Subject: Wall printer for mural and sign contractors

Hello,

We supply equipment to contractors who paint murals and signs. They want a vertical wall printer: a self-standing machine that prints full-colour UV pictures, of any length, straight onto an indoor wall. They mostly work alone and carry everything in a small van. We expect to take 300 machines a year and aim to pay no more than €4,500 each.

A picture should be at least 900 mm high and start no more than 350 mm above the floor. The print head should sweep at 0.5 m/s, and neighbouring strips should join within 0.1 mm. Walls can be up to 40 mm out of flat either way. Nothing may be fixed to the client's wall or floor. Customers will ask for higher walls later, so the machine must be able to grow upward.

Parked, it may take 700 mm out from the wall, 450 mm along it and 1,850 mm in height, and weigh 60 kg. It runs from one 230 V socket and draws 350 W at most. If the power fails, nothing may drop. The electrics must meet EN 60204-1.

We stock the head kit, so please build around it: a six-channel piezo head and its two control boards. The nozzle face is 40 x 46 mm, prints a strip 25.4 mm wide and works 2 to 4 mm from the wall. The ink is cyan, magenta, yellow, black and two whites, and hardens under 395 nm light. Carry at least 100 ml of each, 1 kg in all at most. The whites settle and must stay mixed. The user must be able to clear blocked nozzles on site.

Our own technicians do the repairs with hand tools. They should be able to change worn drive parts without taking the machine's upper part down.

Regards,
Purchasing

# The design

## What the strips ask for

The head prints 25.4 mm at a time, so the machine sweeps it vertically, steps sideways and sweeps again. That gives three motions: lift, travel and a feed that holds the wall gap.

I estimate the moving carriage at 11.4 kg with 1 kg of ink, and the whole machine at 52 kg. Both are to be weighed.

- Lift, ramped at 5 m/s²: 11.4 x (9.81 + 5) = 169 N.
- Travel, ramped at 0.5 m/s² with 3% rolling drag: 26 + 15 = 41 N, or 2.1 N m on a 100 mm wheel.
- Feed: ±40 mm of wall error.

## Options weighed

| Question | Chosen | Alternative | Why it loses |
|---|---|---|---|
| Travel | Four wheels, solid driven axle | Floor track | It must be carried and levelled, and its end ends the picture |
| Lift drive | Toothed belt | 16 mm screw, 10 mm lead | 0.5 m/s needs 3,000 rpm; 1.3 m of screw whips near 1,200 |
| Mast | Two columns with rear braces | Bare columns | Ramps put 11.4 x 5 x 0.135 = 7.7 N m on them: up to 0.3 mm of sway at the top |
| Wall gap | Head on its own feed | Machine placed by hand | A 2 to 4 mm gap cannot follow a wall 40 mm out |
| Lift guide | One size 20 rail | A rail on each column | Costs more and must be set parallel; one rail is lightly loaded |

## A mast that holds a line

The columns are 30 x 60 slotted profile, 310 mm between centres, tied by three cross members. Braces of the same profile lean 3.5°. Their centre lines stand 154 mm behind the columns' at the deck.

The rail sits on the column nearer the wall. The nozzles are then 201 mm from it when parked; from the other column they would be 511 mm away. With the head fed out, the belt lifts at an estimated 0.14 m to the side of the carriage's centre of mass: in the ramp, 169 N x 0.14 m / 0.13 m between blocks = 182 N sideways on each, about 1% of the block's 17.7 kN rating.

For taller walls, two steel strips wait in the right column's top slots, and the rail's end is notched to locate the next length. The idler and upper buffer would then move up, with a longer belt.

## Lift: quick, and held without power

A 400 W servo of 1.27 N m drives through 30:90 teeth to a 24-tooth, 5 mm pulley. One turn lifts 120 mm. Force is 1.27 x 3 / 0.0191 = 199 N before losses; I rate it at 180 N, against 112 N for steady lifting. The ramp's 169 N, with drag on top, can draw on the 540 N peak. At 600 mm/s the motor turns at 900 rpm. A spring-applied brake on the motor holds the carriage when power fails.

Stroke is 1,100 mm between rubber buffers. The servo's downward force is limited to 40 N.

The belt runs onto the idler at up to 0.6 m/s and could draw in fingers or hair. A folded guard, screwed to the idler's two cheeks, shuts it in above and behind. Its front wall ends 14 mm above the carriage when that meets the upper buffer, so it costs no stroke.

## Travel: 25.4 mm, again and again

A closed-loop stepper of 1.2 N m turns a 10:1 gearbox, then a 1:1 belt. That gives 9 N m rated after losses, against 2.1 N m needed. At 3,200 steps a turn, one step is π x 100 / 32,000 = 0.01 mm.

The tyre matters more. A radius error of 0.1 mm gives 0.1 / 50 x 25.4 = 0.05 mm at each join, half the allowance. So each tyre is moulded on its hub and then turned true there. The base always steps the same way, which keeps backlash taken up.

## Keeping the nozzles off the wall

A NEMA 17 stepper and a Tr8x2 screw move the print unit 100 mm on a 12 mm rail, 50 mm each way about the working place. The screw locks itself, so it needs no brake. Two ultrasonic sensors read the wall, and a home switch takes the place of an encoder, which saves cost.

The nose cap stands 1 mm ahead of the nozzles and meets the wall first.

The nozzle rows must lie square to the lift. An error of 0.1 mm over 25.4 mm is 0.23°. The head therefore sits on a plate that turns about a dowel. Two opposed M3 screws, 30 mm from the pivot, give 0.95° a turn, so a quarter turn corrects that error.

## Ink, curing and blocked nozzles

Six 130 ml tanks stand on the print unit, and the two whites have stirrers. Two 395 nm lamps stand 25 mm to the head's trailing side, about one strip's width, so each strip is hardened on the sweep after it. For cleaning, a suction cap held by magnets is set over the nozzles, and a pump draws ink into a waste bottle.

## Making 300 a year

The price rules out moulds and castings for the frame. Stock profile and laser-cut plate need none; only the tyre has a mould, and the axle blocks' section an extrusion die.

| Pieces | Material | Process |
|---|---|---|
| Columns, braces, cross members | 6063-T6 | Sawn, drilled or tapped, anodised |
| Deck, carriage plate, slide plate, buffer plate | 6061-T6 | Laser-cut, drilled, tapped |
| Tub, shelf, head floor and roof, tank lid, idler guard | DC01, 1.2 or 1.5 mm | Laser-cut, folded, powder coated |
| Lower panel, drive cover | 5052-H32, 1.5 mm | Laser-cut, folded |
| Axle blocks | 6061-T6 | Sawn from an angle extrusion, bored |
| Motor plates, hangers, riser, head plate, sensor holders | 6061-T6 | Milled |
| Axles, lift shaft | C45 | Turned, keywayed |
| Wheel hubs; tyres | 6061-T6; TPU | Turned; moulded on, then turned |
| Brace feet, apex plates | S235 | Laser-cut; feet folded |
| Adjusting plate; nose cap | 304; 430 stainless | Laser-cut; cap folded |
| Damper housing, coupling guard, suction cap | PA12 | Nylon powder printing |

The nose cap is ferritic so that the magnets hold on it. Folded sheet has one inner bend radius, equal to its thickness.

Motors, gearbox, belts, pulleys, rails, bearings, supplies, drives, lamps, sensors, pump and tanks are bought.

## Power and moving leads

A 48 V supply feeds the lift and travel drives through a contactor; a 24 V supply feeds the rest. The stop button opens two relay channels, and only a key restarts them.

Three leads reach the carriage through a hanging drag chain of 38 mm radius, over five times the thickest lead's 7 mm, so they must be cable rated for that bend. A small chain serves the feed, but its 18 mm radius is only 3.6 times its leads' 5 mm: it must grow to 25 mm, or the leads get thinner.

## Building and repairing it

Axles, lift shaft and motors go under the deck first, then the mast on top. The carriage is built on the bench and let down the rail. Belt, idler guard, tub, wheels, boards and print unit follow.

The axle blocks are screwed up from below, so the driven axle drops out with its endless belt while the mast stays on. The reduction belt slips off its overhung pulleys. The lift belt is open-ended and clamped at the carriage. The brake holds only through these two belts, so a prop carries the carriage before either comes off. The technicians' kit needs two, not drawn yet, of 30 x 3 mm aluminium tube. Each slips over the lower buffer, stands on the deck and takes the striker's lower flange. One of 60 mm keeps the carriage low for the reduction belt; one of 875 mm holds the lift belt's clamps 1,101 mm above the floor, where their screws are free from behind. The buffer alone would let the long one lean out if knocked, so a strap through a cross hole near its top is drawn tight over that flange before the belt is loosened.

## Check against the brief

- Picture height: met. 1,059 between the limit switches - 25 for the spread of the rows - 50 for ramps at 0.5 m/s = 984 mm.
- Lowest start: met. 280 + 15.5 to clear the lower limit switch + 12.5 + 25 = 333 mm.
- Sweep speed: met, 600 mm/s.
- Joins within 0.1 mm: missed so far on any but a dead flat floor. If the level between the axles changes by 0.02 mm from one step to the next, the strip's top moves 0.02 x 1,317 / 274 = 0.1 mm. An axle that levels itself by a tilt sensor has to be worked out, then the joins tested.
- Walls 40 mm out: met by stroke, ±50 mm; gap control to be tested.
- Any length: missed so far. The feed leaves 50 - 40 = 10 mm for a base that runs out of line, and an error of 0.1° uses that up in 5.7 m. Steering by the wall sensors has to be worked out.
- Nothing fixed to wall or floor: met.
- Growing upward: missed so far. The joints are in place; the extension, and the machine's stability with it, are still to be worked out.
- Parked size: met, about 615 x 406 x 1,650 mm over the nose, hanging lead and mains switch.
- Mass: 52 kg estimated, to be weighed.
- One person, small van: not shown. That is too heavy to lift alone, and in a van lower than 1,650 mm the machine must lie down with vented ink tanks. A ramp and plugs for the vents have to be worked out.
- 350 W: to be tested. 144 W for the lift and 117 W at 24 V, at 88% efficiency, make about 300 W, plus the travel motor's holding loss.
- Nothing drops: to be tested. The brake must hold 112 N x 0.0191 m / 3 = 0.71 N m.
- EN 60204-1: to be tested.
- Head kit: met; its head, main board and head board all have their places.
- Ink: met, 130 ml each and, at usual densities, 0.52 l x 1.1 + 0.26 l x 1.3 = 0.91 kg; stirring and cleaning to be tested.
- Changing worn drive parts: missed so far for those under the deck, both base belts among them. They need the tub off and the machine raised on a stand that keeps it upright, which has to be worked out. Met for the rest.
- Price: not costed; parts and labour must be added up against the €4,500 before release. Stock profile, laser-cut plate, one lift rail and the feed without an encoder serve it.

Trade-offs, and what must change:

- The short base tips easily. With its weight midway between the axles, a push along the wall at 1.5 m lifts two wheels at about 510 N x 0.137 m / 1.5 m = 47 N. Stabilisers with rubber feet just clear of the floor, folding into the parked 450 mm, must widen its stance along the wall; their reach has to be worked out and tested within the 8 kg left for them, the brakes, covers, bumpers, steering and levelling together.
- Only the travel motor's holding current brakes the wheels, and a push that unloads the driven axle lets the machine roll. A spring-applied brake on each axle must hold it, freed only for a step or by hand; room for it has to be found, as the axles' centres run only 24.5 mm above the tub's floor.
- The user walks the base into line with the wall; the steering must then keep it there.
- The lift belt and striker run open, and the nose has no sprung bumper. Roll-up covers must shield the belt and striker and close the 8.6 mm gaps beside the belt's front run below the idler, and bumpers above and below the nose must trip the stop relays; the stroke they cost has to be worked out, 17 mm at most at the foot and 84 mm in all.
- Large panels and profile ends are brushed by hand.

None of these additions is in the model that follows yet. We will hold its release until the feed chain's bend is put right and the stabilisers, axle brakes, covers, bumpers, steering, levelling, vent plugs, ramp, props and service stand are in and tested.

design.py (build123d, millimetres) builds the pieces and their assembly, and ends with product, the parts list, where each made piece names the folder of its shop programs. Its other words: bodies: what moves as one, the first standing still; joins: how the copies of a body hold; joints: a tree, each at 0 in the pose drawn; stops: copies that meet at the end of a range; couples: gears, screws, belts and cables; rolls: how it runs on the floor; cables: drawn only; order: each copy with the way it comes from, and how far; show: about six seconds of the product at work; along: threaded on before the wire is fixed; yearly: how many are made in a year; spec: the ratings, loads, sizes and flows of such a product; drives: what moves each axis; tools: tool points with their payload. Part 1 of 5:

FILE: design.py
"""Vertical wall inkjet printer: wheeled base, braced mast, lift carriage and six-colour UV print unit.

The datum is the floor, midway between the columns' front faces; the wall is at -x. One-off plates and
panels are drawn from that datum, so that each screw pattern stands once for all the pieces it joins.
"""
import math
from functools import cache

from build123d import *


# ---------------------------------------------------------------- sizes

PANEL_T, SKIN_T, CAP_T, BRACKET_T, HEAVY_T, STOUT_T = 1.5, 1.2, 1, 2, 3, 4  # sheets; every bend's inner radius is one thickness
PITCH = {3: 0.5, 4: 0.7, 5: 0.8, 6: 1, 8: 1.25}
CLEAR = {3: 3.4, 4: 4.5, 5: 5.5, 6: 6.6, 8: 9}
CLINCH_HOLE = {3: 4.2, 4: 5.4}
SINK_D = {3: 6.72}  # ISO 10642
KEY_L, KEY_DEPTH = 20, {5: 3, 6: 3.5}  # DIN 6885 A
SPRING_WASHER = {3: (3.1, 5.6, 1), 5: (5.1, 8.8, 1.6), 6: (6.1, 9.9, 1.6)}  # DIN 7980: bore, outside, thickness
KEEPER = (3.2, 9, 0.8)  # DIN 9021
WASHER = {3: (3.2, 7, 0.5), 5: (5.3, 10, 1)}  # ISO 7089
DOWEL_TIGHT, DOWEL_SLIP = {3: 2.98, 5: 4.98}, {3: 3.02, 5: 5.1}  # reamed holes for ISO 2338 pins
SEAT_TIGHT = 0.01  # seats of the 608 bearings, N7
SEAT_SLIP = 0.02  # seats of the 6002 bearings, H7: each housing slides on by hand as far as its shoulder
BEARING_6002, BEARING_608 = (15, 32, 9, 20.4), (8, 22, 7, 12.5)  # bore, outside, width, inner ring

# Base
DECK_HALF, DECK_FRONT, DECK_TOP, DECK_T = 226, -156, 132, 10
DECK_REAR = 218
DECK_LOW = DECK_TOP - DECK_T
TUB_HALF, TUB_LOW = 180, 24
TUB_FLOOR = TUB_LOW + PANEL_T
WHEEL_D, WHEEL_W, WHEEL_OUT, RIM_D, TREAD_EDGE = 100, 36, 224, 86, 1
RIB_D, RIB_W = 89, 18  # keys the tyre to the rim
AXLE_Z, AXLE_INSET = WHEEL_D / 2, 50
FRONT_AXLE_Y, REAR_AXLE_Y = DECK_FRONT + AXLE_INSET, DECK_REAR - AXLE_INSET
SHAFT_D, SEAT_D, JOURNAL_D = 18, 15.01, 14.97  # bright bar, m5 bearing seat, slip fit in the hubs
BLOCK_X = TUB_HALF - PANEL_T
BLOCK_WEB, BLOCK_FOOT, BLOCK_REACH, BLOCK_L, BLOCK_BELOW, BLOCK_TAPER = 14, 11, 62.5, 88, 23, 12
BLOCK_ROWS, BLOCK_HOLES, SHOULDER_D = (124, 156), 68, 28
AXLE_SHOULDER = BLOCK_X - BLOCK_WEB
HUB_X = AXLE_SHOULDER + BEARING_6002[2]
HUB_L, HUB_NOSE_D, HUB_BOSS_D, DISH_D, DISH_DEPTH = WHEEL_OUT - HUB_X, 19, 26, 78, 20
AXLE_END = WHEEL_OUT - DISH_DEPTH - 0.5
WHEEL_KEY_X, WASHER_D, WASHER_T = 190, 24, 3
VENT_Z, VENT_RADII, VENT_SLOT, FAN_SIZE, FAN_T, FAN_HOLES = 80, (16, 23, 30, 37), 4, 80, 25, 71.5
INLET_AT, INLET_SIZE = (90, 88), (48, 28)
DECK_PORT, DECK_PORT_D, LANE_CIRCLE = (95, 58), 40, 24

# Drives in the base
MOTOR_Z, MOTOR_X, MOTOR_PLATE_T, MOTOR_PLATE_W = 75, 12, 10, 64
FLANGE, PILOT_D, BOLT_CIRCLE, MOTOR_SHAFT_D, FLANGE_T = 60, 50, 70, 14, 8  # 60 mm servo flange
SERVO_SHAFT_L, GEARBOX_SHAFT_L, SERVO_KEY = 30, 35, 11
SERVO_Y, SERVO_L, GEARBOX_Y, GEARBOX_L, STEPPER_L = 55.5, 150, 122, 70, 80
NEMA23, NEMA17 = (57, 47.14, 38.1, 8), (42, 31, 22, 5)  # body, hole square, pilot, shaft
DRIVE_BELT_X, BELT_W, BELT_BACK, BELT_TOOTH = 41, 15, 1.5, 2.1
PULLEY_5M, PULLEY_3M, WHEEL_3M = (24, 5, 37), (30, 3, 28), (90, 3, 85.2)  # teeth, pitch, outside diameter
PULLEY_FACE, PULLEY_FLANGE, PULLEY_HUB_D, PULLEY_HUB_L, PULLEY_KEY, PULLEY_SET = 17, 1.5, 30, 8, 6, 14
LIFT_SHAFT_Z, HANGER_T, HANGER_W, HANGER_FACES, LIFT_SHAFT_ENDS = 75, 12, 50, (-26, 10), (-36.5, 51)
SERVO_JACK_Z, TONGUE_Y, TONGUE_H = 97, 4, 8
GEARBOX_JACK_Z, GEARBOX_JACK_L, JACK_BLOCK, JACK_BLOCK_Y, JACK_BLOCK_HOLES = 110, 30, (36, 14, 20), 167, 22
SUPPLY_48, SUPPLY_24, CONTACTOR = ((100, 162), (-80, 140), 31), ((58, 84), (-70, 124), 55), ((66, 112), (-152, -122), 55)
REGEN_CLAMP = ((-150, -50), (-85, -40), 35)

# Mast: 30 x 60 profile with 8 mm slots
PROFILE_W, PROFILE_D, SLOT_W, SLOT_LIP, SLOT_ROOM, SLOT_DEPTH, CORE_D = 30, 60, 8.2, 2.2, 16.5, 9, 6.8
SLOT_1, SLOT_2 = PROFILE_W / 2, PROFILE_D - PROFILE_W / 2
COLUMN_X, MAST_TOP, CORE_TAP, HEAD_BORE = 155, 1650, 24, 14
MAST_IN, MAST_OUT = COLUMN_X - PROFILE_W / 2, COLUMN_X + PROFILE_W / 2
LOW_CROSS_Z, MID_CROSS_Z, TOP_CROSS_Z = 182, 767, 1384
LEAN, APEX_Y = 3.5, PROFILE_D + 1
BRACE = Pos(0, APEX_Y, MAST_TOP) * Rot(LEAN, 0, 0)  # z runs up the braces' front faces
BRACE_L, BRACE_FALL = (MAST_TOP - DECK_TOP) / math.cos(math.radians(LEAN)), PROFILE_D * math.tan(math.radians(LEAN))
REAR_CROSSES = ((SLOT_1, -221), (SLOT_2, -824))  # across and along the brace
FOOT_RISE, FOOT_REACH, FOOT_W = 32, 24, 56
FOOT_Y = APEX_Y + PROFILE_W / math.cos(math.radians(LEAN)) + (MAST_TOP - DECK_TOP - FOOT_RISE) * math.tan(math.radians(LEAN))
RAIL_W, RAIL_H, RAIL_PITCH, RAIL_FIRST, RAIL_HOLES, RAIL_LOW = 20, 17.5, 60, 1617, 25, 147  # HGR20
STRIP_W, STRIP_T, JOINER_TOP, JOINER_L, JOINER_HOLES = 12, 5, 1641, 112, (10, 46, 66, 102)
PANEL_HALF, PANEL_Z, PANEL_DEPTH, PANEL_HOLE = MAST_IN - 2.5, (185, 765), 50, (530, 60)
SHELF_HALF, SHELF_TOP, SHELF_REAR, SHELF_PORT = MAST_IN - 1, MID_CROSS_Z + PROFILE_W, 113, (-108, 62)
PLATE_SPAN, PLATE_LIP, PLATE_TILT = (-870, -630), 50, 30
PLATE_HOLES = ((-99, -707, 58), (0, -766, 100), (99, -707, 58))
ADAPTER_X, ADAPTER_SIZE, ADAPTER_TAB = (-46, -3), (26, 54), 18  # its depth and its tab
DATA_PLUG_AT, FERRITE_AT, FERRITE_SLOPE, DATA_LEAD_D = (31, 105), (-85, 101, 818), 32, 5
TIE_Z, STOP_AT, KEY_AT, SOCKET_AT = (728, 958), (88, 768), (84, 885), (84, 885)
COVER_Z, COVER_REAR, COVER_PORT, STANDOFF_L = (140, 445), 88, (110, 60), 8
GEAR_Y = PROFILE_W + STANDOFF_L
SERVO_DRIVE, STEP_DRIVE, MAIN_BOARD = ((-128, 12), (215, 313)), ((40, 116), (215, 333)), ((-128, 12), (335, 430))
BOARD_T, BOARD_INSET, PLUG_RISE = 1.6, 4, 24
SAFETY_BOARD, SAFETY_AT, BOARD_HOLE, BOARD_CORNER = (100, 90), (78, 385), 3.2, 2
SAFETY_PLUGS = {"supply": (-12, -37), "contactor": (-32, -37), "brake": (20, -37), "fan": (4, -37), "carriage": (-30, 10), "stop loop": (7.25, 37), "main board": (42, 6)}

LIFT_RANGE, BELT_X, BELT_Y, IDLER_Z = 1100, -12, -25, 1458
LEDGE, CHEEK_T, CHEEK_Z, CHEEK_SEAT = TOP_CROSS_Z + PROFILE_W, 12, (1402, 1473), 17
IDLER_AXLE_D, IDLER_FLAT, IDLER_FLAT_W, IDLER_SPACER, JACK_X, JACK_CLEAR = 7.97, 3, 8, (8.1, 12), 22.1, 35
JACK_L = 60
IDLER_AXLE_HALF, JACK_Z = JACK_X + CHEEK_T / 2, IDLER_Z - IDLER_FLAT - JACK_L
NIP_Y, NIP_Z, NIP_HOLES = (-38, -12), (1403, 1415), (-33, -17)
IDLER_GUARD, IDLER_GUARD_TOP, IDLER_GUARD_HOLES = (52, 30, 41), 1487, (20, 1452)  # its depth, then the drop of its front wall and of the others
BUFFER_AT, BUFFER_D, BUFFER_L = (40, -32), 20, 25
SWITCH_SIZE, SWITCH_GRIP, SWITCH_X = (30, 18, 10), 6.5, 53
LEAD_D, CLIP_T, CLIP_REACH = 6, 1.6, 12
CLIP_AT = ((8, TOP_CROSS_Z - SLOT_1, 0), (54, MID_CROSS_Z + SLOT_1, 9), (COLUMN_X, 508, 28), (COLUMN_X, 172, -49))  # x, z and turn
NET_LEAD_X = 4  # the adapter's lead hangs beside the belt
LIFT_BLOCK, LIFT_BLOCK_Z, LIFT_BLOCK_HOLES, LIFT_BLOCK_TAP = (44, 30, 77.5), (215, 345), (32, 36), 6  # HGH20CA
CARRIAGE_BACK, CARRIAGE_T, CARRIAGE_X, CARRIAGE_Z, RISER_Z = -50, 8, (-183, 212), (216, 340), (182, 378)
CARRIAGE_FACE = CARRIAGE_BACK - CARRIAGE_T
RISER_W, RISER_LIP, RISER_BORE, RISER_HOLES, RISER_DOWEL_L = 52, 4, (10, 7), 36, 26
BELT_INNER = BELT_Y - PULLEY_5M[2] / 2
CLAMP_SIZE, CLAMP_Z, CLAMP_HOLES, CLAMP_TEETH = (36, 8, 32), (233, 269), (26, 18), 6
CLAMP_GROOVE = BELT_TOOTH + 0.1
STRIKER_W, STRIKER_LIP, SWITCH_GAP = 44, 32, 2
STRIKER_EDGE = -STOUT_T - SWITCH_SIZE[2] - SWITCH_GAP
STRIKER_Z = (DECK_TOP + BUFFER_L, LEDGE - BUFFER_L - LIFT_RANGE)
BOX_X, BOX_FRONT = (-24, CARRIAGE_X[1] + SKIN_T), -117  # its open end stays inside the print unit through the whole feed
BOX_PLAY, BOX_SLIT_END = 1.5, 86
BOX_Z = (CARRIAGE_Z[0] - SKIN_T, CARRIAGE_Z[1] + SKIN_T)
SERVICE_AT, SLIT_W = (180, -78), 9
CHAIN_X, CHAIN_W, CHAIN_H, CHAIN_PITCH, CHAIN_R, CHAIN_Y, CHAIN_Z = 110, 34, 19, 20, 38, -13, (184, 1482)
RISER_CHAIN, RISER_CHAIN_Y, RISER_PORT = ((123, SHELF_TOP), (76, 1490)), 50, (18, 29)
LOOP_AT, LOOP_R, LOOP_SLOPE, LOOP_Y, LOOP_W, LOOP_H, LOOP_PITCH = (154, 411), 18, 41, -88, 20, 15, 16

# Feed
FEED_RANGE, FEED_LEAD, SCREW_AT, SCREW_X = 100, 2, (-91, 250), (-45, 124)
FEED_RAIL_X, FEED_RAIL_Z, FEED_RAIL_PITCH = (-170, 75), 300, 25  # MGN12
FEED_BLOCK, FEED_BLOCK_X, FEED_BLOCK_HOLES, FEED_BLOCK_TAP = (45.5, 13, 27), (-45, 42), 20, 3.5  # MGN12H
HOME_AT, FLAG_X, FLAG_Z = (68, 326), (66, 81), (317, 378)
THRUST_X, FEED_PLATE_X, NUT_BLOCK_X, COUPLING_X, COLLAR_L = (90, 102), (142, 150), (62, 74), (112, 137), 8
GUARD_X, GUARD_R, GUARD_WALL, GUARD_FOOT, GUARD_HOLES = (105.5, 138), 12, 2.5, (48, 3), 40
CHAIN_LEADS, CHAIN_LANE, GRIP_AT, GRIP_H = (5, 7, 6), 9, (119, -109.5), 6  # the leads' diameters and pitch, and where the guard grips them
CARRIAGE_BOARD, CARRIAGE_BOARD_AT, SPACER_L = (104, 56), (150, 306), 8
CARRIAGE_PLUGS = {"supply": (-30, -21), "signals": (-4, -22), "motor": (34, -22), "home": (-46, -2), "service": (18, 22), "print unit": (-26, 21)}

# Print unit
NOSE_X, STEP_X, HEAD_X, CAP_DEPTH = -357, -203, 83, 15
HEAD_LOW, NOSE_TOP, HEAD_TOP, HEAD_FRONT = 218, 342, 410, -179
SLIDE_BACK, SLIDE_T = CARRIAGE_FACE - FEED_BLOCK[1], 6
SLIDE_FACE, SLIDE_MID, LIP_Y, LIP_W = SLIDE_BACK - SLIDE_T, SLIDE_BACK - SLIDE_T / 2, HEAD_FRONT + SKIN_T, 15
NOZZLES_AT, NOZZLE_SIZE, HEAD_PLATE_X, ADJUSTER_T, HEAD_FLANGE_T = (-122, 280), (40, 46), (NOSE_X + CAP_T, -345), 4, 4.5
NOZZLE_RECESS, WINDOW_PLAY, NOSE_SCREW_X = 1, 1.5, -349  # the cap meets the wall first, and the head plate backs it
NOZZLE_X = NOSE_X + NOZZLE_RECESS
ADJUSTER_SIZE, ADJUSTER_SLOT, PIVOT_Y, PIVOT_L, TRIM_ARM = (84, 102), (7, 4), -90, 14, 30
PEG_D, PEG_L, PEGS_AT = 2.5, 3, ((-20, 35), (0, -35))  # the head's datum pegs
BAND = 25.4  # length of a nozzle row
DAMPER_X, DAMPER_PITCH, DAMPER_T, TUBE_Y, CONNECTOR_X = (-317, -269), 9.5, 8, -128, -228
DAMPER_PLAY = 1.5  # above and below the dampers, which swing with the head when it is set
HEAD_BOARD = ((-190, -60), (316, 398))
LAMP_AT, LAMP_SIZE = (-341, -97), (95, 50, 28)
SENSOR_X, SENSOR_Y, SENSOR_RISE, HOLDER_SIZE = -283, (-146, -137), 18, (28, 28, 32)
LAMP_PLUG_AT, SHIELD_AT, SHIELD_D, PURGE_AT, POINTER_AT = (-88, 392), (-198, -131), 62, (-186, -137), (-178, -88)
FLOOR_PORTS = ((-180, SENSOR_Y[1]), (-215, LAMP_AT[1]))
TANK_MID, TANK_PITCH, TANK_Y, TANK_SIZE = -26, 35, -110, (33, 52, 103.5)
TANK_X = [TANK_MID + TANK_PITCH * (k - 2.5) for k in range(6)]
NECK_D, NECK_L, CAP_L = 24, 18.5, 16
STIRRER_D, STIRRER_THREAD, O_RING, O_RING_GROOVE = 18, (12, 10), (12, 1.5), (1.9, 1.2)  # the groove's width and depth
NECK_Y, VENT_Y, OUTLET_Y, STIRRER_Y = -8, 20, -14, 6  # from the tank's middle
VENT_D = 10
INK_TUBE_D, SPIGOT, BARB, INK_BORE, TUBE_NUT = 4, (6, 0.75, 8), (3.2, 6), 2, (8, 12)  # for 4 x 3 tube: thread, pitch and length; diameter and length; flats and length
HOLDER_X, HOLDER_Y, HOLDER_TOP = (2 * TANK_MID - HEAD_X - SKIN_T, HEAD_X + SKIN_T), (-146, -80), 515

# Purging: the suction cap is set over the nozzles by hand, and the pump draws ink through them into the bottle
PUMP_AT, PUMP_HEAD, PUMP_MOTOR, PUMP_FOOT, PUMP_HOLES, PUMP_PORTS = (-150, -94, 250), (32, 28), (28, 37), (50, 3), 42, 16
CAP_TOP, CAP_TOP_DEPTH, CAP_SQUEEZE, DRAIN_DROP = (36, 42), 5, 0.5, 15
SUCTION_SIZE, SUCTION_RIM, MAGNET, MAGNET_GRID = (56, 76, 8), 0.8, (8, 3), (40, 62)
PARK_X, PARK_SIZE, PARK_HOLES = -304, (60, 100), 88
BOTTLE_AT, BOTTLE_SIZE, BOTTLE_NECK, BOTTLE_LID, BOTTLE_ELBOW = (-252, -49, 295), (34, 60), 10, (28, 12), 19
HOSE_PORTS, HOSE_PORT_D = ((-205, PUMP_AT[2] - PUMP_PORTS / 2), (BOTTLE_AT[0], BOTTLE_AT[2] + BOTTLE_ELBOW)), 8

# ---------------------------------------------------------------- drawing aids

WAY = {"+x": (1, 0, 0), "-x": (-1, 0, 0), "+y": (0, 1, 0), "-y": (0, -1, 0), "+z": (0, 0, 1), "-z": (0, 0, -1)}
CUT = Mode.SUBTRACT
BOTH = (-1, 1)
STANDING = (Align.CENTER, Align.CENTER, Align.MIN)


def about(middle, size):
    return middle - size / 2, middle + size / 2


def mid(span):
    return sum(span) / 2


def across(axis, at):
    """The sketch plane square to an axis; its coordinates are the other two, in the order x, y, z."""
    return {"x": Plane.YZ.offset(at), "y": Plane.XZ.offset(-at), "z": Plane.XY.offset(at)}[axis]


def prism(axis, span, sketch, mode=Mode.ADD):
    extrude(across(axis, min(span)) * sketch, amount=abs(span[1] - span[0]), dir=WAY["+" + axis], mode=mode)


def block(x, y, z, mode=Mode.ADD):
    with Locations((mid(x), mid(y), mid(z))):
        Box(*(abs(b - a) for a, b in (x, y, z)), mode=mode)


def outline(points, radius=0):
    """A polygon with rounded corners; a third number is that corner's own radius."""
    corners = [p[:2] for p in points]
    if sum(a[0] * b[1] - a[1] * b[0] for a, b in zip(corners, corners[1:] + corners[:1])) < 0:
        corners.reverse()
    with BuildSketch() as sketch:
        Polygon(*corners, align=None)
        for point in points:
            if r := point[2] if len(point) > 2 else radius:
                fillet(sketch.vertices().sort_by_distance(point[:2])[0], r)
    return sketch.sketch


def oblong(u, v, radius=0):
    return outline([(u[0], v[0]), (u[1], v[0]), (u[1], v[1]), (u[0], v[1])], radius)


def discs(points, d):
    with BuildSketch() as sketch:
        with Locations(*points):
            Circle(d / 2)
    return sketch.sketch


def slots(points, length, width, turn=0):
    with BuildSketch() as sketch:
        with Locations(*points):
            SlotOverall(length, width, rotation=turn)
    return sketch.sketch


def polygon(flats, sides=6, at=(0, 0), turn=0):
    with BuildSketch() as sketch:
        with Locations(at):
            RegularPolygon(flats / 2, sides, major_radius=False, rotation=turn)
    return sketch.sketch


def rod(axis, span, d, at=(0, 0), mode=Mode.ADD):
    prism(axis, span, discs([at], d), mode)


def turned(profile, mode=Mode.ADD):
    """Revolves (radius, z) corners about z."""
    revolve(Plane.XZ * outline(profile), Axis.Z, mode=mode)


def fold(axis, span, line, t):
    """Sheet folded along a line, which is the outside of its first bend."""
    points = [Vector(*p) for p in line]
    ways = [(b - a).normalized() for a, b in zip(points, points[1:])]
    turns = [math.copysign(1, a.cross(b).Z) for a, b in zip(ways, ways[1:])]
    normals = [Vector(-w.Y, w.X) * turns[0] for w in ways]
    shifts = [normals[0], *((a + b) / (1 + a.dot(b)) for a, b in zip(normals, normals[1:])), normals[-1]]
    radii = [(0, 0), *((2 * t, t) if turn == turns[0] else (t, 2 * t) for turn in turns), (0, 0)]
    near = [(p.X, p.Y, r[0]) for p, r in zip(points, radii)]
    far = [(p.X + s.X * t, p.Y + s.Y * t, r[1]) for p, s, r in zip(points, shifts, radii)]
    prism(axis, span, outline(near + far[::-1]))


def pan(box, face, walls, t):
    """A folded tray inside box = (x, y, z) spans: its floor lies on one face, walls = {side: depth}."""
    box, floor = dict(zip("xyz", box)), face[1]
    level, inward = (box[floor][0], 1) if face[0] == "-" else (box[floor][1], -1)

    def inside(axis, gap):
        return box[axis][0] + gap * ("-" + axis in walls), box[axis][1] - gap * ("+" + axis in walls)

    block(*((level, level + inward * t) if a == floor else inside(a, 2 * t) for a in "xyz"))
    for (sign, axis), depth in walls.items():
        edge, way = (box[axis][0], 1) if sign == "-" else (box[axis][1], -1)
        along = next(a for a in "xyz" if a not in (axis, floor))
        line = [(edge + way * 4 * t, level), (edge, level), (edge, level + inward * depth)]
        fold(along, inside(along, 2.5 * t), [p if axis < floor else p[::-1] for p in line], t)
        spans = {axis: (edge, edge + way * t), floor: (level + inward * 3 * t, level + inward * depth), along: inside(along, t + 0.2)}
        block(*(spans[a] for a in "xyz"))


def facing(way, points, along=None, frame=Location()):
    """Places whose z looks the given way: a screw's head stands on each. along is the slot that it sits in."""
    x_dir = WAY[along or ("+y" if way[1] == "x" else "+x")]
    return [frame * Plane(p, x_dir, WAY[way]).location for p in points]


def sunk(places, depth):
    return [p * Pos(0, 0, -depth) for p in places]


def behind(places, depth):
    """Places on the far face, looking the other way: for nuts."""
    return [p * Pos(0, 0, -depth) * Rot(180, 0, 0) for p in places]


def local(frame, places):
    return [frame.inverse() * p for p in places]


def drill(places, d, depth, start=0):
    with Locations(*sunk(places, start + depth)):
        Cylinder(d / 2, depth, align=STANDING, mode=CUT)


def tap(places, d, depth, start=0):
    """A blind thread, with three pitches of tap drill and the drill's point under it."""
    core, bottom = (d - PITCH[d]) / 2, depth + 3 * PITCH[d]
    with BuildPart() as hole:
        turned([(0, 0), (d / 2, 0), (d / 2, -depth), (core, -depth), (core, -bottom), (0, -bottom - 0.6 * core)])
    with Locations(*sunk(places, start)):
        add(hole.part, mode=CUT)


def countersink(places, d, depth):
    drill(places, CLEAR[d], depth)
    height = (SINK_D[d] - CLEAR[d]) / 2
    with Locations(*sunk(places, height)):
        Cone(CLEAR[d] / 2, SINK_D[d] / 2, height, align=STANDING, mode=CUT)


def keyseat(z, d, width):
    """A sunk keyway on the +y side of a shaft along z."""
    prism("y", (d / 2 - KEY_DEPTH[width], d), slots([(0, z)], KEY_L, width, 90), CUT)


def keyway(span, d, width):
    """A keyway on the +y side of a bore along z."""
    block(about(0, width), (0, keyway_top(d, width)), span, CUT)


def keyway_top(d, width):
    return d / 2 - KEY_DEPTH[width] + width + 0.3


def seat(axis, face, way, at, bearing, thickness, bore, play):
    """A bearing seat with its lead-in and shoulder, entered from one face."""
    r, width = (bearing[1] + play) / 2, bearing[2]
    with BuildPart() as room:
        turned([(0, 0), (r + 0.5, 0), (r, 0.5), (r, width), (bore / 2, width), (bore / 2, thickness), (0, thickness)])
    with Locations(Plane(across(axis, face).from_local_coords(at), z_dir=WAY[way]).location):
        add(room.part, mode=CUT)


def square(size):
    return [(u * size / 2, v * size / 2) for u in BOTH for v in BOTH]


def corners(u, v, inset=BOARD_INSET):
    return [(a, b) for a in (u[0] + inset, u[1] - inset) for b in (v[0] + inset, v[1] - inset)]


# ---------------------------------------------------------------- places and screw patterns

SIDES = (("-x", -1), ("+x", 1))
AXLE_YS = (FRONT_AXLE_Y, REAR_AXLE_Y)


def axial(way, x, y, z):
    """The place of a shaft part along x, with its keyway (+y) upward."""
    return Plane((x, y, z), WAY["+y" if way == "+x" else "-y"], WAY[way]).location


# Base
AXLE_BLOCKS = [Pos(s * BLOCK_X, y, AXLE_Z) * Rot(0, 0, 90 - 90 * s) for y in AXLE_YS for s in BOTH]
BLOCK_SCREWS = facing("-z", [(s * x, y + k * BLOCK_HOLES / 2, DECK_LOW - BLOCK_FOOT) for y in AXLE_YS for s in BOTH for x in BLOCK_ROWS for k in BOTH])
AXLE_BEARINGS = [axial(way, s * AXLE_SHOULDER, y, AXLE_Z) for y in AXLE_YS for way, s in SIDES]
HUBS = [axial(way, s * HUB_X, y, AXLE_Z) for y in AXLE_YS for way, s in SIDES]
TYRES = sunk(HUBS, 0)
END_WASHERS = sunk(HUBS, DISH_DEPTH - HUB_L)
WHEEL_LOCKS = sunk(END_WASHERS, -WASHER_T)
WHEEL_SCREWS = sunk(WHEEL_LOCKS, -SPRING_WASHER[6][2])
WHEEL_KEYS = [p * Pos(0, BEARING_6002[0] / 2 - KEY_DEPTH[5], WHEEL_KEY_X - HUB_X) for p in HUBS]
HANGERS = [Pos(x, BELT_Y, LIFT_SHAFT_Z) * Rot(0, 0, 90 - 90 * s) for x, s in zip(HANGER_FACES, BOTH)]
HANGER_SCREWS = facing("+z", [(x + s * HANGER_T / 2, BELT_Y + k * 17, DECK_TOP) for x, s in zip(HANGER_FACES, BOTH) for k in BOTH])
SHAFT_BEARINGS = [axial(way, x, BELT_Y, LIFT_SHAFT_Z) for x, (way, s) in zip(HANGER_FACES, SIDES)]
OUTER_6002 = AXLE_BEARINGS + SHAFT_BEARINGS
INNER_6002 = sunk(OUTER_6002, 0)
SERVO, GEARBOX = [axial("+x", MOTOR_X, y, MOTOR_Z) for y in (SERVO_Y, GEARBOX_Y)]
STEPPER = GEARBOX * Pos(0, 0, -GEARBOX_L)
FLANGE_HOLES = square(BOLT_CIRCLE / math.sqrt(2))
SERVO_SCREWS = facing("-z", [(u, v, -FLANGE_T) for u, v in FLANGE_HOLES], frame=SERVO)
GEARBOX_SCREWS = facing("+z", [(u, v, MOTOR_PLATE_T) for u, v in FLANGE_HOLES], frame=GEARBOX)
STEPPER_SCREWS = facing("-z", [(u, v, -5) for u, v in square(NEMA23[1])], frame=STEPPER)
MOTOR_PLATE_MID = MOTOR_X + MOTOR_PLATE_T / 2
PLATE_WASHERS = facing("+z", [(MOTOR_PLATE_MID, y + k * 14, DECK_TOP) for y in (SERVO_Y, GEARBOX_Y) for k in BOTH])  # on seats that are masked from the coat
PLATE_SCREWS = sunk(PLATE_WASHERS, -WASHER[5][2])
# A locked jack screw tensions each endless belt and bears its pull: the servo's is reached behind the front cover, the gearbox's behind the rear one
SERVO_JACK = facing("-y", [(HANGER_FACES[1] + HANGER_T / 2, TONGUE_Y - JACK_L, SERVO_JACK_Z)])
SERVO_JACK_NUT = facing("-y", [(HANGER_FACES[1] + HANGER_T / 2, BELT_Y - HANGER_W / 2, SERVO_JACK_Z)])
GEARBOX_JACK = facing("+y", [(MOTOR_PLATE_MID, GEARBOX_Y + MOTOR_PLATE_W / 2 + GEARBOX_JACK_L, GEARBOX_JACK_Z)])
GEARBOX_JACK_NUT = facing("+y", [(MOTOR_PLATE_MID, JACK_BLOCK_Y + JACK_BLOCK[1] / 2, GEARBOX_JACK_Z)])
JACK_BLOCK_SCREWS = facing("+z", [(x, JACK_BLOCK_Y, DECK_TOP) for x in about(MOTOR_PLATE_MID, JACK_BLOCK_HOLES)])
LIFT_PULLEY, AXLE_PULLEY = PULLEYS_18 = [axial("+x", BELT_X, BELT_Y, LIFT_SHAFT_Z), axial("-x", DRIVE_BELT_X, REAR_AXLE_Y, AXLE_Z)]
SERVO_PULLEY, GEARBOX_PULLEY, SHAFT_PULLEY = [axial("-x", DRIVE_BELT_X, y, z) for y, z in ((SERVO_Y, MOTOR_Z), (GEARBOX_Y, MOTOR_Z), (BELT_Y, LIFT_SHAFT_Z))]
KEYED = ((LIFT_PULLEY, SHAFT_D, 6), (AXLE_PULLEY, SHAFT_D, 6), (SERVO_PULLEY, MOTOR_SHAFT_D, 5), (GEARBOX_PULLEY, MOTOR_SHAFT_D, 5), (SHAFT_PULLEY, BEARING_6002[0], 5))
PULLEY_KEYS = [p * Pos(0, d / 2 - KEY_DEPTH[w], SERVO_KEY if p is SERVO_PULLEY else PULLEY_KEY) for p, d, w in KEYED]
PULLEY_SCREWS = [facing("+y", [(0, d / 2 - KEY_DEPTH[w] + w + 5, PULLEY_SET)], frame=p)[0] for p, d, w in KEYED]
TUB_SCREWS = [p for way, s in SIDES for p in facing(way, [(s * TUB_HALF, y + k * 20, DECK_LOW - 10) for y in AXLE_YS for k in BOTH])]
ENDS = (("-y", DECK_FRONT - PANEL_T), ("+y", DECK_REAR + PANEL_T))
EDGE_SCREWS = [p for way, y in ENDS for p in facing(way, [(x, y, DECK_TOP - DECK_T / 2) for x in (-168, 0, 168)])]
TAB_X, TAB_Z = 158, 39
TAB_SCREWS = [p for way, y in ENDS for p in facing(way, [(s * TAB_X, y, TAB_Z) for s in BOTH])]
TAB_NUTS = behind(TAB_SCREWS, 2 * PANEL_T)
FAN_STUDS = facing("+y", [(u, DECK_FRONT - PANEL_T, VENT_Z + v) for u, v in square(FAN_HOLES)])
FAN_NUTS = sunk(FAN_STUDS, -PANEL_T - FAN_T)
INLET_SCREWS = facing("+y", [(INLET_AT[0], DECK_REAR + PANEL_T + 2, INLET_AT[1] + k * 20) for k in BOTH])
INLET_NUTS = behind(INLET_SCREWS, 2 + PANEL_T)


def under(unit, points):
    return facing("-z", [(mid(unit[0]) + u, mid(unit[1]) + v, TUB_LOW) for u, v in points])


SUPPLY_48_SCREWS = under(SUPPLY_48, [(u * 20, v * 90) for u in BOTH for v in BOTH])
SUPPLY_24_SCREWS = under(SUPPLY_24, [(0, v * 75) for v in BOTH])
CONTACTOR_SCREWS = under(CONTACTOR, [(u * 15, 0) for u in BOTH])
REGEN_SCREWS = under(REGEN_CLAMP, [(u * 40, 0) for u in BOTH])
EARTH_STUDS = (facing("+z", [(120, 196, TUB_LOW), (-55, -135, TUB_LOW), (-100, -15, TUB_LOW)], "+y")  # three in the tub, then one in each cover
               + facing("-y", [(130, DECK_REAR + PANEL_T, 66)], "-x") + facing("+y", [(-85, DECK_FRONT - PANEL_T, 80)]))
EARTH_WASHERS = sunk(EARTH_STUDS, -PANEL_T) + facing("-z", [(-130, SLOT_1, DECK_LOW)])  # the last lies under the deck
EARTH_LUGS = sunk(EARTH_WASHERS, -0.5)
EARTH_NUTS, EARTH_SCREW = sunk(EARTH_LUGS[:-1], -1), sunk(EARTH_LUGS[-1:], -1)

# Mast
COLUMN_SCREWS = facing("-z", [(s * COLUMN_X, y, DECK_LOW) for s in BOTH for y in (SLOT_1, SLOT_2)])
FRONT_CROSSES = [Pos(0, SLOT_1, z) for z in (LOW_CROSS_Z, MID_CROSS_Z, TOP_CROSS_Z)]
CROSS_CORES = [p for way, s in SIDES for p in facing(way, [(s * MAST_IN, 0, k * SLOT_1) for k in BOTH])]
BRACE_CROSSES = [BRACE * Pos(0, y, z) for y, z in REAR_CROSSES]


def cross_screws(crosses):
    return [p for way, s in SIDES for c in crosses for p in facing(way, [(s * (MAST_OUT - SLOT_DEPTH), 0, k * SLOT_1) for k in BOTH], frame=c)]


def side_screws(t, heights, stations):
    """Screws through a side plate of thickness t, into the column's and the brace's outer slots."""
    return [p for way, s in SIDES for p in facing(way, [(s * (MAST_OUT + t), SLOT_2, z) for z in heights], "+z")
            + facing(way, [(s * (MAST_OUT + t), SLOT_1, z) for z in stations], "+z", BRACE)]


FRONT_CROSS_SCREWS, BRACE_CROSS_SCREWS = cross_screws(FRONT_CROSSES), cross_screws(BRACE_CROSSES)
APEX_PLATES = [Pos(-MAST_OUT - HEAVY_T, 0, 0), Pos(MAST_OUT, 0, 0)]
APEX_SCREWS = side_screws(HEAVY_T, (1560, 1620), (-92, -32))
TIE_SCREWS = side_screws(BRACKET_T, (745, 940), (-905, -712))
APEX_NUTS, TIE_NUTS = sunk(APEX_SCREWS, HEAVY_T), sunk(TIE_SCREWS, BRACKET_T)
BRACE_FEET = [Pos(s * MAST_OUT, FOOT_Y, DECK_TOP) * Rot(0, 0, 90 - 90 * s) for s in BOTH]
FOOT_SIDE_SCREWS = [Pos(0, FOOT_Y + k * SLOT_1 / math.cos(math.radians(LEAN)), DECK_TOP + FOOT_RISE) * Rot(LEAN, 0, 0) * p
                    for way, s in SIDES for k in BOTH for p in facing(way, [(s * (MAST_OUT + HEAVY_T), 0, 0)], "+z")]
FOOT_NUTS = sunk(FOOT_SIDE_SCREWS, HEAVY_T)
FOOT_DECK_SCREWS = [p for foot in BRACE_FEET for p in facing("+z", [(FOOT_REACH, k * 16, HEAVY_T) for k in BOTH], frame=foot)]
RAIL_Z = [RAIL_FIRST - k * RAIL_PITCH for k in range(RAIL_HOLES)]
RAIL_SCREWS = facing("-y", [(-COLUMN_X, -9, z) for z in RAIL_Z])
JOINERS = facing("-y", [(COLUMN_X, 0, JOINER_TOP)], "-z") + facing("+x", [(MAST_OUT, SLOT_1, JOINER_TOP)], "-z")
JOINER_SCREWS = [p * Pos(x, 0, 6 - SLOT_DEPTH) for p in JOINERS for x in JOINER_HOLES]
PANEL_SCREWS = facing("+y", [(s * 100, PROFILE_W + PANEL_T, z) for z in (LOW_CROSS_Z + SLOT_1, MID_CROSS_Z - SLOT_1) for s in BOTH])
SHELF_SCREWS = facing("+y", [(s * 70, PROFILE_W + PANEL_T, MID_CROSS_Z + SLOT_1) for s in BOTH])
MIDDLE_SCREWS = [p for way, s in SIDES for p in facing(way, [(-s * (MAST_IN - PANEL_T), SLOT_1, z) for z in (-745, -660)], "+z", BRACE)]
PANEL_NUTS, SHELF_NUTS, MIDDLE_NUTS = (sunk(p, PANEL_T) for p in (PANEL_SCREWS, SHELF_SCREWS, MIDDLE_SCREWS))
COVER_SCREWS = [p for way, s in SIDES for p in facing(way, [(s * (PANEL_HALF + PANEL_T), PROFILE_D + 11, z) for z in (205, 425)])]
COVER_NUTS = behind(COVER_SCREWS, 2 * PANEL_T)
SAFETY_PLACE = facing("+y", [(SAFETY_AT[0], GEAR_Y, SAFETY_AT[1])], "-x")[0]
SERVO_DRIVE_HOLES = [(x, z) for x in (SERVO_DRIVE[0][0] + 4, SERVO_DRIVE[0][1] - 4) for z in about(mid(SERVO_DRIVE[1]), 68)]
STEP_DRIVE_HOLES = [(mid(STEP_DRIVE[0]), z) for z in (STEP_DRIVE[1][0] + 4, STEP_DRIVE[1][1] - 4)]
GEAR_HOLES = SERVO_DRIVE_HOLES + STEP_DRIVE_HOLES + corners(*MAIN_BOARD) + corners(*map(about, SAFETY_AT, SAFETY_BOARD))
STANDOFFS = facing("+y", [(x, PROFILE_W, z) for x, z in GEAR_HOLES])
GEAR_SCREWS = sunk(STANDOFFS, -STANDOFF_L - BOARD_T)
STOP_BUTTON, KEY_SWITCH = facing("+x", [(MAST_OUT + BRACKET_T, *STOP_AT)]) + facing("-x", [(-MAST_OUT - BRACKET_T, *KEY_AT)], "-y")
SWITCH_NUTS = behind([STOP_BUTTON, KEY_SWITCH], BRACKET_T)
SOCKET_SCREWS = facing("-x", [(MAST_OUT, SOCKET_AT[0], SOCKET_AT[1] + k * 50) for k in BOTH])
ADAPTER = BRACE_CROSSES[1] * Pos(0, 0, PROFILE_D / 2)
ADAPTER_NUT = facing("+z", [(ADAPTER_X[0] - ADAPTER_TAB / 2, 0, 0)], frame=ADAPTER)
ADAPTER_SCREW = sunk(ADAPTER_NUT, -BRACKET_T)
FERRITE, DATA_PLUG = Pos(FERRITE_AT) * Rot(0, 90 + FERRITE_SLOPE, 0), Pos(*DATA_PLUG_AT, SHELF_TOP)
BRACKET_SCREWS = facing("-x", [(MAST_IN - BRACKET_T, SLOT_1, z) for z in (1436, 1456, 1495, 1515)], "+z")
BRACKET_NUTS = sunk(BRACKET_SCREWS, BRACKET_T)
CHAIN_BACK = CHAIN_Y + CHAIN_H / 2
CHAIN_TOP_SCREWS = facing("-y", [(CHAIN_X + k * 7, CHAIN_BACK - 2, CHAIN_Z[1] - 10) for k in BOTH])
CHAIN_TOP_NUTS = behind(CHAIN_TOP_SCREWS, 2 + BRACKET_T)
RISER_FACE = RISER_CHAIN_Y - CHAIN_W / 2
RISER_TOP_SCREWS = facing("-y", [(RISER_CHAIN[1][0] + 1, RISER_FACE - BRACKET_T, RISER_CHAIN[1][1] - down) for down in (6, 18)])
RISER_TOP_NUTS = behind(RISER_TOP_SCREWS, BRACKET_T + 3)
RISER_FOOT_SCREWS = facing("+z", [(RISER_CHAIN[0][0] - 20, RISER_CHAIN_Y + k * 9, SHELF_TOP + 3) for k in BOTH])
RISER_FOOT_NUTS = behind(RISER_FOOT_SCREWS, 3 + PANEL_T)

# Lift
CHEEKS = [Pos(BELT_X + s * JACK_X, 0, 0) for s in BOTH]
CHEEK_SCREWS = [p for cheek in CHEEKS for p in facing("+z", [(0, SLOT_1, LEDGE + CHEEK_SEAT)], frame=cheek)]
NIP_SCREWS = [p for way, s in SIDES for p in facing(way, [(BELT_X + s * IDLER_AXLE_HALF, y, mid(NIP_Z)) for y in NIP_HOLES])]
IDLER_GUARD_SCREWS = [p for way, s in SIDES for p in facing(way, [(BELT_X + s * (IDLER_AXLE_HALF + SKIN_T), y, IDLER_GUARD_HOLES[1]) for y in about(BELT_Y, IDLER_GUARD_HOLES[0])])]
BUFFER_PLATE_SCREWS = facing("+z", [(x, SLOT_1, LEDGE + CARRIAGE_T) for x in about(BUFFER_AT[0], 24)])
LEDGE_NUTS = sunk(CHEEK_SCREWS, CHEEK_SEAT) + sunk(BUFFER_PLATE_SCREWS, CARRIAGE_T)
IDLER = axial("+x", BELT_X, BELT_Y, IDLER_Z)
IDLER_HALF = PULLEY_FACE / 2 + PULLEY_FLANGE
IDLER_SPACER_L = 2 * (IDLER_HALF - BEARING_608[2])
IDLER_SPACERS = [axial(way, BELT_X + s * IDLER_HALF, BELT_Y, IDLER_Z) for way, s in SIDES] + sunk([IDLER], IDLER_SPACER_L / 2)
IDLER_OUTER = behind(IDLER_SPACERS[:2], 0)
IDLER_INNER = sunk(IDLER_OUTER, 0)
JACK_SCREWS = facing("-z", [(BELT_X + s * JACK_X, BELT_Y, JACK_Z) for s in BOTH])
JACK_NUTS = sunk(JACK_SCREWS, CHEEK_Z[0] - JACK_Z)
BUFFERS = facing("+z", [(*BUFFER_AT, DECK_TOP)]) + facing("-z", [(*BUFFER_AT, LEDGE)])
SWITCH_PLATES = facing("-y", [(SWITCH_X, 0, z - SLOT_1) for z in (LOW_CROSS_Z, TOP_CROSS_Z)])
SWITCH_PLATE_SCREWS = [p * Pos(25, 0, STOUT_T) for p in SWITCH_PLATES]
SWITCH_PLATE_NUTS = sunk(SWITCH_PLATE_SCREWS, STOUT_T)
SWITCHES = sunk(SWITCH_PLATES, -STOUT_T) + facing("-y", [(HOME_AT[0], CARRIAGE_FACE, HOME_AT[1])], "-x")
SWITCH_SCREWS = [p * Pos(9, k * 5.5, SWITCH_GRIP) for p in SWITCHES for k in BOTH]
NET_CLIP = facing("+z", [(NET_LEAD_X - CLIP_REACH, SLOT_1, SHELF_TOP)])  # behind the belt
CLIP_NUTS = [facing("-y", [(x, 0, z)], "+z" if x == COLUMN_X else "+x")[0] for x, z, turn in CLIP_AT] + sunk(NET_CLIP, 0)
CLIP_SCREWS = sunk(CLIP_NUTS, -CLIP_T)
CLIPS = [facing("-y", [(x, 0, z)])[0] * Rot(0, 0, turn) for x, z, turn in CLIP_AT] + NET_CLIP
LIFT_BLOCKS = facing("-y", [(-COLUMN_X, 0, z) for z in LIFT_BLOCK_Z], "+z")
LIFT_BLOCK_PATTERN = [(u * LIFT_BLOCK_HOLES[1] / 2, v * LIFT_BLOCK_HOLES[0] / 2) for u in BOTH for v in BOTH]
RISER_LOCKS = [p * Pos(u, v, -CARRIAGE_BACK - RISER_BORE[1]) for p in LIFT_BLOCKS for u, v in LIFT_BLOCK_PATTERN]
CARRIAGE_LOCKS = facing("-y", [(x, CARRIAGE_FACE, z) for z in LIFT_BLOCK_Z for x in about(-COLUMN_X, RISER_HOLES)])
RISER_SCREWS, CARRIAGE_SCREWS = (sunk(p, -SPRING_WASHER[5][2]) for p in (RISER_LOCKS, CARRIAGE_LOCKS))
RISER_DOWELS = sunk(LIFT_BLOCKS, -LIFT_BLOCK[1])
CLAMPS = [Pos(BELT_X, BELT_INNER, z) for z in CLAMP_Z]
CLAMP_SCREWS = facing("+y", [(x, BELT_INNER + CLAMP_SIZE[1], z) for c in CLAMP_Z for x in about(BELT_X, CLAMP_HOLES[0]) for z in about(c, CLAMP_HOLES[1])])  # reached through the mast, with the carriage raised
STRIKER_SCREWS = facing("-y", [(x, CARRIAGE_FACE, z) for x in about(BUFFER_AT[0], 24) for z in (226, 252)])
BOX_SCREWS = [p for way, z in zip(("-z", "+z"), BOX_Z) for p in facing(way, [(x, mid((CARRIAGE_BACK, CARRIAGE_FACE)), z) for x in (-15, 149, 207)])]
CHAIN_END_Y = CHAIN_Y - 2 * CHAIN_R
CHAIN_END_SCREWS = facing("-z", [(CHAIN_X + k * 10, CHAIN_END_Y - 17, BOX_Z[0] - 3) for k in BOTH])
LOOP_FOOT_SCREWS = facing("+z", [(x, LOOP_Y - 17, BOX_Z[1] + 3) for x in (99, 115)])
LOOP_END_SCREWS = facing("+x", [(HEAD_X + 3, LOOP_Y - 17, z) for z in (365, 383)])
CHAIN_END_NUTS, LOOP_FOOT_NUTS, LOOP_END_NUTS = (behind(p, 3 + SKIN_T) for p in (CHAIN_END_SCREWS, LOOP_FOOT_SCREWS, LOOP_END_SCREWS))
SERVICE_SOCKET = facing("+z", [(*SERVICE_AT, BOX_Z[1])])[0]

# Feed
FEED_RAIL_SCREWS = facing("-y", [(FEED_RAIL_X[0] + 10 + k * FEED_RAIL_PITCH, CARRIAGE_FACE - 3.5, FEED_RAIL_Z) for k in range(10)])
FEED_BLOCKS = facing("-y", [(x, CARRIAGE_FACE, FEED_RAIL_Z) for x in FEED_BLOCK_X])
SLIDE_LOCKS = [p * Pos(u, v, FEED_BLOCK[1] + SLIDE_T) for p in FEED_BLOCKS for u, v in square(FEED_BLOCK_HOLES)]
SLIDE_SCREWS = sunk(SLIDE_LOCKS, -SPRING_WASHER[3][2])
FLAG_SCREWS = facing("+y", [(mid(FLAG_X), SLIDE_BACK + PANEL_T, FLAG_Z[1] - down) for down in (6, 18)])
STOP_REACH = FEED_BLOCK[0] / 2 + 4.25  # from a block's middle to that of the M5 head which it meets
STOP_WASHERS = facing("-y", [(x, CARRIAGE_FACE, FEED_RAIL_Z - 12) for x in (FEED_BLOCK_X[1] + STOP_REACH, FEED_BLOCK_X[0] - FEED_RANGE - STOP_REACH)])
STOP_SCREWS = sunk(STOP_WASHERS, -WASHER[5][2])


def on_screw(x, way="+x"):
    return axial(way, x, *SCREW_AT)


THRUST_OUTER, THRUST_INNER = [on_screw(THRUST_X[1], "-x")], [on_screw(THRUST_X[1], "-x")]
THRUST_SPACER = sunk(THRUST_INNER, -BEARING_608[2])  # brings the inner collar out of the block, where a key reaches its screw
COLLARS = sunk(THRUST_SPACER, -IDLER_SPACER_L) + [on_screw(THRUST_X[1])]
KEEPERS = facing("+x", [(THRUST_X[1], SCREW_AT[0], SCREW_AT[1] + k * 14) for k in BOTH])  # their rims hold the bearing's outer ring
KEEPER_SCREWS = sunk(KEEPERS, -KEEPER[2])
THRUST_SCREWS, FEED_PLATE_SCREWS = (facing("+y", [(mid(x), CARRIAGE_BACK, SCREW_AT[1] + k * 12) for k in BOTH]) for x in (THRUST_X, FEED_PLATE_X))
FEED_MOTOR = on_screw(FEED_PLATE_X[1], "-x")
FEED_MOTOR_SCREWS = facing("+z", [(u, v, FEED_PLATE_X[1] - FEED_PLATE_X[0]) for u, v in square(NEMA17[1])], frame=FEED_MOTOR)
GUARD_SCREWS = facing("-y", [(mid(GUARD_X), CARRIAGE_FACE - GUARD_FOOT[1], z) for z in about(SCREW_AT[1], GUARD_HOLES)])
NUT_BLOCK_SCREWS = facing("+y", [(mid(NUT_BLOCK_X), SLIDE_BACK, SCREW_AT[1] + k * 14) for k in BOTH])

NUT_SCREWS = facing("-x", [(NUT_BLOCK_X[0], SCREW_AT[0] + u, SCREW_AT[1] + v) for u, v in square(16 / math.sqrt(2))])
CARRIAGE_SPACERS = facing("-y", [(x, CARRIAGE_FACE, z) for x, z in corners(*map(about, CARRIAGE_BOARD_AT, CARRIAGE_BOARD))])
HEAD_SPACERS = facing("-y", [(x, SLIDE_FACE, z) for x, z in corners(*HEAD_BOARD)])
CARRIAGE_BOARD_SCREWS, HEAD_BOARD_SCREWS = (sunk(p, -SPACER_L - BOARD_T) for p in (CARRIAGE_SPACERS, HEAD_SPACERS))
CARRIAGE_BOARD_PLACE = facing("-y", [(CARRIAGE_BOARD_AT[0], CARRIAGE_FACE - SPACER_L, CARRIAGE_BOARD_AT[1])])[0]

# Print unit
FLOOR_SCREWS = facing("-z", [(x, SLIDE_MID, HEAD_LOW) for x in (-232, -80, 60)]) + facing("+x", [(HEAD_X, SLIDE_MID, z) for z in (352, 398)])
ROOF_SCREWS = facing("+z", [(-225, SLIDE_MID, NOSE_TOP)] + [(x, SLIDE_MID, HEAD_TOP) for x in (-165, -60, 60)])
LOW_FACE_SCREWS = facing("-y", [(x, HEAD_FRONT, HEAD_LOW + 8) for x in (-324, -128, 70)] + [(HEAD_X - 8, HEAD_FRONT, 312)])
HIGH_FACE_SCREWS = facing("-y", [(x, HEAD_FRONT, NOSE_TOP - 8) for x in (-324, -213)] + [(x, HEAD_FRONT, HEAD_TOP - 8) for x in (-187, -60, 70)])
LOW_FACE_NUTS, HIGH_FACE_NUTS = (behind(p, 2 * SKIN_T) for p in (LOW_FACE_SCREWS, HIGH_FACE_SCREWS))
CAP_SCREWS = [p for way, z in (("-z", HEAD_LOW - CAP_T), ("+z", NOSE_TOP + CAP_T)) for p in facing(way, [(NOSE_SCREW_X, y, z) for y in (-160, -90)])]
HEAD_PLATE_SCREWS = facing("+y", [(NOSE_SCREW_X, SLIDE_BACK, NOZZLES_AT[1] + k * 40) for k in (-1, 0, 1)])
ADJUSTER_X = (HEAD_PLATE_X[1], HEAD_PLATE_X[1] + ADJUSTER_T)
ADJUSTER_WASHERS = facing("+x", [(ADJUSTER_X[1], NOZZLES_AT[0] + u * 34, NOZZLES_AT[1] + v * 44) for u in BOTH for v in BOTH])
ADJUSTER_SCREWS = sunk(ADJUSTER_WASHERS, -WASHER[3][2])
PIVOT = facing("+x", [(HEAD_PLATE_X[0], PIVOT_Y, NOZZLES_AT[1])])
TRIM_SCREWS = facing("+y", [(mid(ADJUSTER_X), NOZZLES_AT[0] + ADJUSTER_SIZE[0] / 2 + 8, NOZZLES_AT[1] + k * TRIM_ARM) for k in BOTH])  # turned from behind the nose
PEGS = [(NOZZLES_AT[0] + u, NOZZLES_AT[1] + v) for u, v in PEGS_AT]
PIEZO_SCREWS = facing("+x", [(ADJUSTER_X[1] + HEAD_FLANGE_T, NOZZLES_AT[0] + u, NOZZLES_AT[1] + v) for u, v in ((-20, -35), (20, -35), (0, 35))])
DAMPER_Z = [NOZZLES_AT[1] + DAMPER_PITCH * (2.5 - k) for k in range(6)]
DAMPERS = [Pos(DAMPER_X[0], NOZZLES_AT[0], z) for z in DAMPER_Z]
HOUSING_SCREWS = facing("-y", [(DAMPER_X[1] - 14, SLIDE_FACE - 4, NOZZLES_AT[1] + k * 37) for k in BOTH])
CONNECTOR_SCREWS = facing("-y", [(CONNECTOR_X, SLIDE_FACE - 4, NOZZLES_AT[1] + k * 37) for k in BOTH])
PUMP = Pos(PUMP_AT)
PUMP_SCREWS = facing("-y", [(PUMP_AT[0] + PUMP_HEAD[1] + PUMP_MOTOR[1] / 2, SLIDE_FACE - PUMP_FOOT[1], z) for z in about(PUMP_AT[2], PUMP_HOLES)])
PARK_FACE = SLIDE_BACK + PANEL_T
PARK_SCREWS = facing("+y", [(x, PARK_FACE, NOZZLES_AT[1] + k * PARK_HOLES / 2) for x, k in ((PARK_X, 1), (PARK_X, -1), (BOTTLE_AT[0], -1))])
SUCTION_CAP = facing("+y", [(PARK_X, PARK_FACE, NOZZLES_AT[1])], "-x")[0]
MAGNETS = [SUCTION_CAP * Pos(u, v, 0) for u in about(0, MAGNET_GRID[0]) for v in about(0, MAGNET_GRID[1])]
NOSE_FACES = ((NOSE_TOP, Rot(0, 0, 0)), (HEAD_LOW, Rot(180, 0, 0)))  # the second lamp and sensor, under the nose
LAMPS = [Pos(*LAMP_AT, z) * turn for z, turn in NOSE_FACES]
HOLDERS = [Pos(SENSOR_X, y, z) * turn for y, (z, turn) in zip(SENSOR_Y, NOSE_FACES)]
LAMP_SCREWS = [p for lamp in LAMPS for p in facing("-z", [(x, 0, -SKIN_T) for x in (16, 79)], frame=lamp)]
HOLDER_SCREWS = [p for holder in HOLDERS for p in facing("-z", [(0, k * 10.5, -SKIN_T) for k in BOTH], frame=holder)]
SENSORS = [p * axial("+x", HOLDER_SIZE[0] / 2, 0, SENSOR_RISE) for p in HOLDERS]
SENSOR_SCREWS = [p * Pos(4, 0, HOLDER_SIZE[2]) for p in HOLDERS]
SENSOR_NUTS, SENSOR_PLUGS = sunk(SENSORS, 0), sunk(SENSORS, -30)
LAMP_PLUG, PURGE_BUTTON = facing("-x", [(STEP_X, *LAMP_PLUG_AT)]) + facing("+z", [(*PURGE_AT, HEAD_TOP + BRACKET_T)])
SOCKET_NUTS = behind([SERVICE_SOCKET, LAMP_PLUG], SKIN_T) + behind([PURGE_BUTTON], BRACKET_T + SKIN_T)
SHIELD_SCREWS = facing("+z", [(x, y, HEAD_TOP + BRACKET_T) for x, y in ((-195, -116), (-186, -154))])
BLANKING_SCREW = facing("+z", [(-248, -145, NOSE_TOP)])  # closes a spare fixing under the sensor
POINTER = facing("+z", [(*POINTER_AT, HEAD_TOP)])[0]
TANKS = [Pos(x, TANK_Y, HEAD_TOP) for x in TANK_X]
TANK_CAPS = [p * Pos(0, NECK_Y, TANK_SIZE[2] + NECK_L - CAP_L) for p in TANKS]
TANK_VENTS = [p * Pos(0, VENT_Y, TANK_SIZE[2]) for p in TANKS]
TUBE_NUTS = facing("-z", [(x, TANK_Y + OUTLET_Y, HEAD_TOP - 2) for x in TANK_X])
STIRRERS = [p * Pos(0, STIRRER_Y, 0) for p in TANKS[4:]]
PADDLES, O_RINGS = sunk(STIRRERS, 0), sunk(STIRRERS, O_RING_GROOVE[1] / 2)
HOLDER_FOOT_SCREWS = facing("+z", [(HOLDER_X[0] - 9, y, HEAD_TOP + SKIN_T) for y in (-132, -94)])
HOLDER_TAB_SCREWS = facing("+x", [(HOLDER_X[1], y, HEAD_TOP - 11) for y in (-134, -116)])
LID_SCREWS = facing("-y", [(x, HOLDER_Y[0], HOLDER_TOP - 9) for x in about(TANK_MID, 164)]) + [
    p for (way, s), x in zip(SIDES, HOLDER_X) for p in facing(way, [(x, -125, HOLDER_TOP - 9)])]
ROOF_NUTS = behind(SHIELD_SCREWS, BRACKET_T + SKIN_T) + behind(BLANKING_SCREW, SKIN_T) + behind(HOLDER_FOOT_SCREWS, 2 * SKIN_T)
POINTER_NUT = behind([POINTER], SKIN_T)
HOLDER_TAB_NUTS, LID_NUTS = behind(HOLDER_TAB_SCREWS, 2 * SKIN_T), behind(LID_SCREWS, 2 * SKIN_T)
SMALL_GROMMETS = facing("-x", [(STEP_X, SENSOR_Y[0], NOSE_TOP + SENSOR_RISE)]) + facing("-z", [(x, y, HEAD_LOW) for x, y in FLOOR_PORTS])
LARGE_GROMMETS = facing("+z", [(*COVER_PORT, COVER_Z[1]), (*SHELF_PORT, SHELF_TOP)])
HOSE_GROMMETS = facing("+y", [(x, SLIDE_BACK, z) for x, z in HOSE_PORTS])
SMALL_PORT, LARGE_PORT = 10, 28
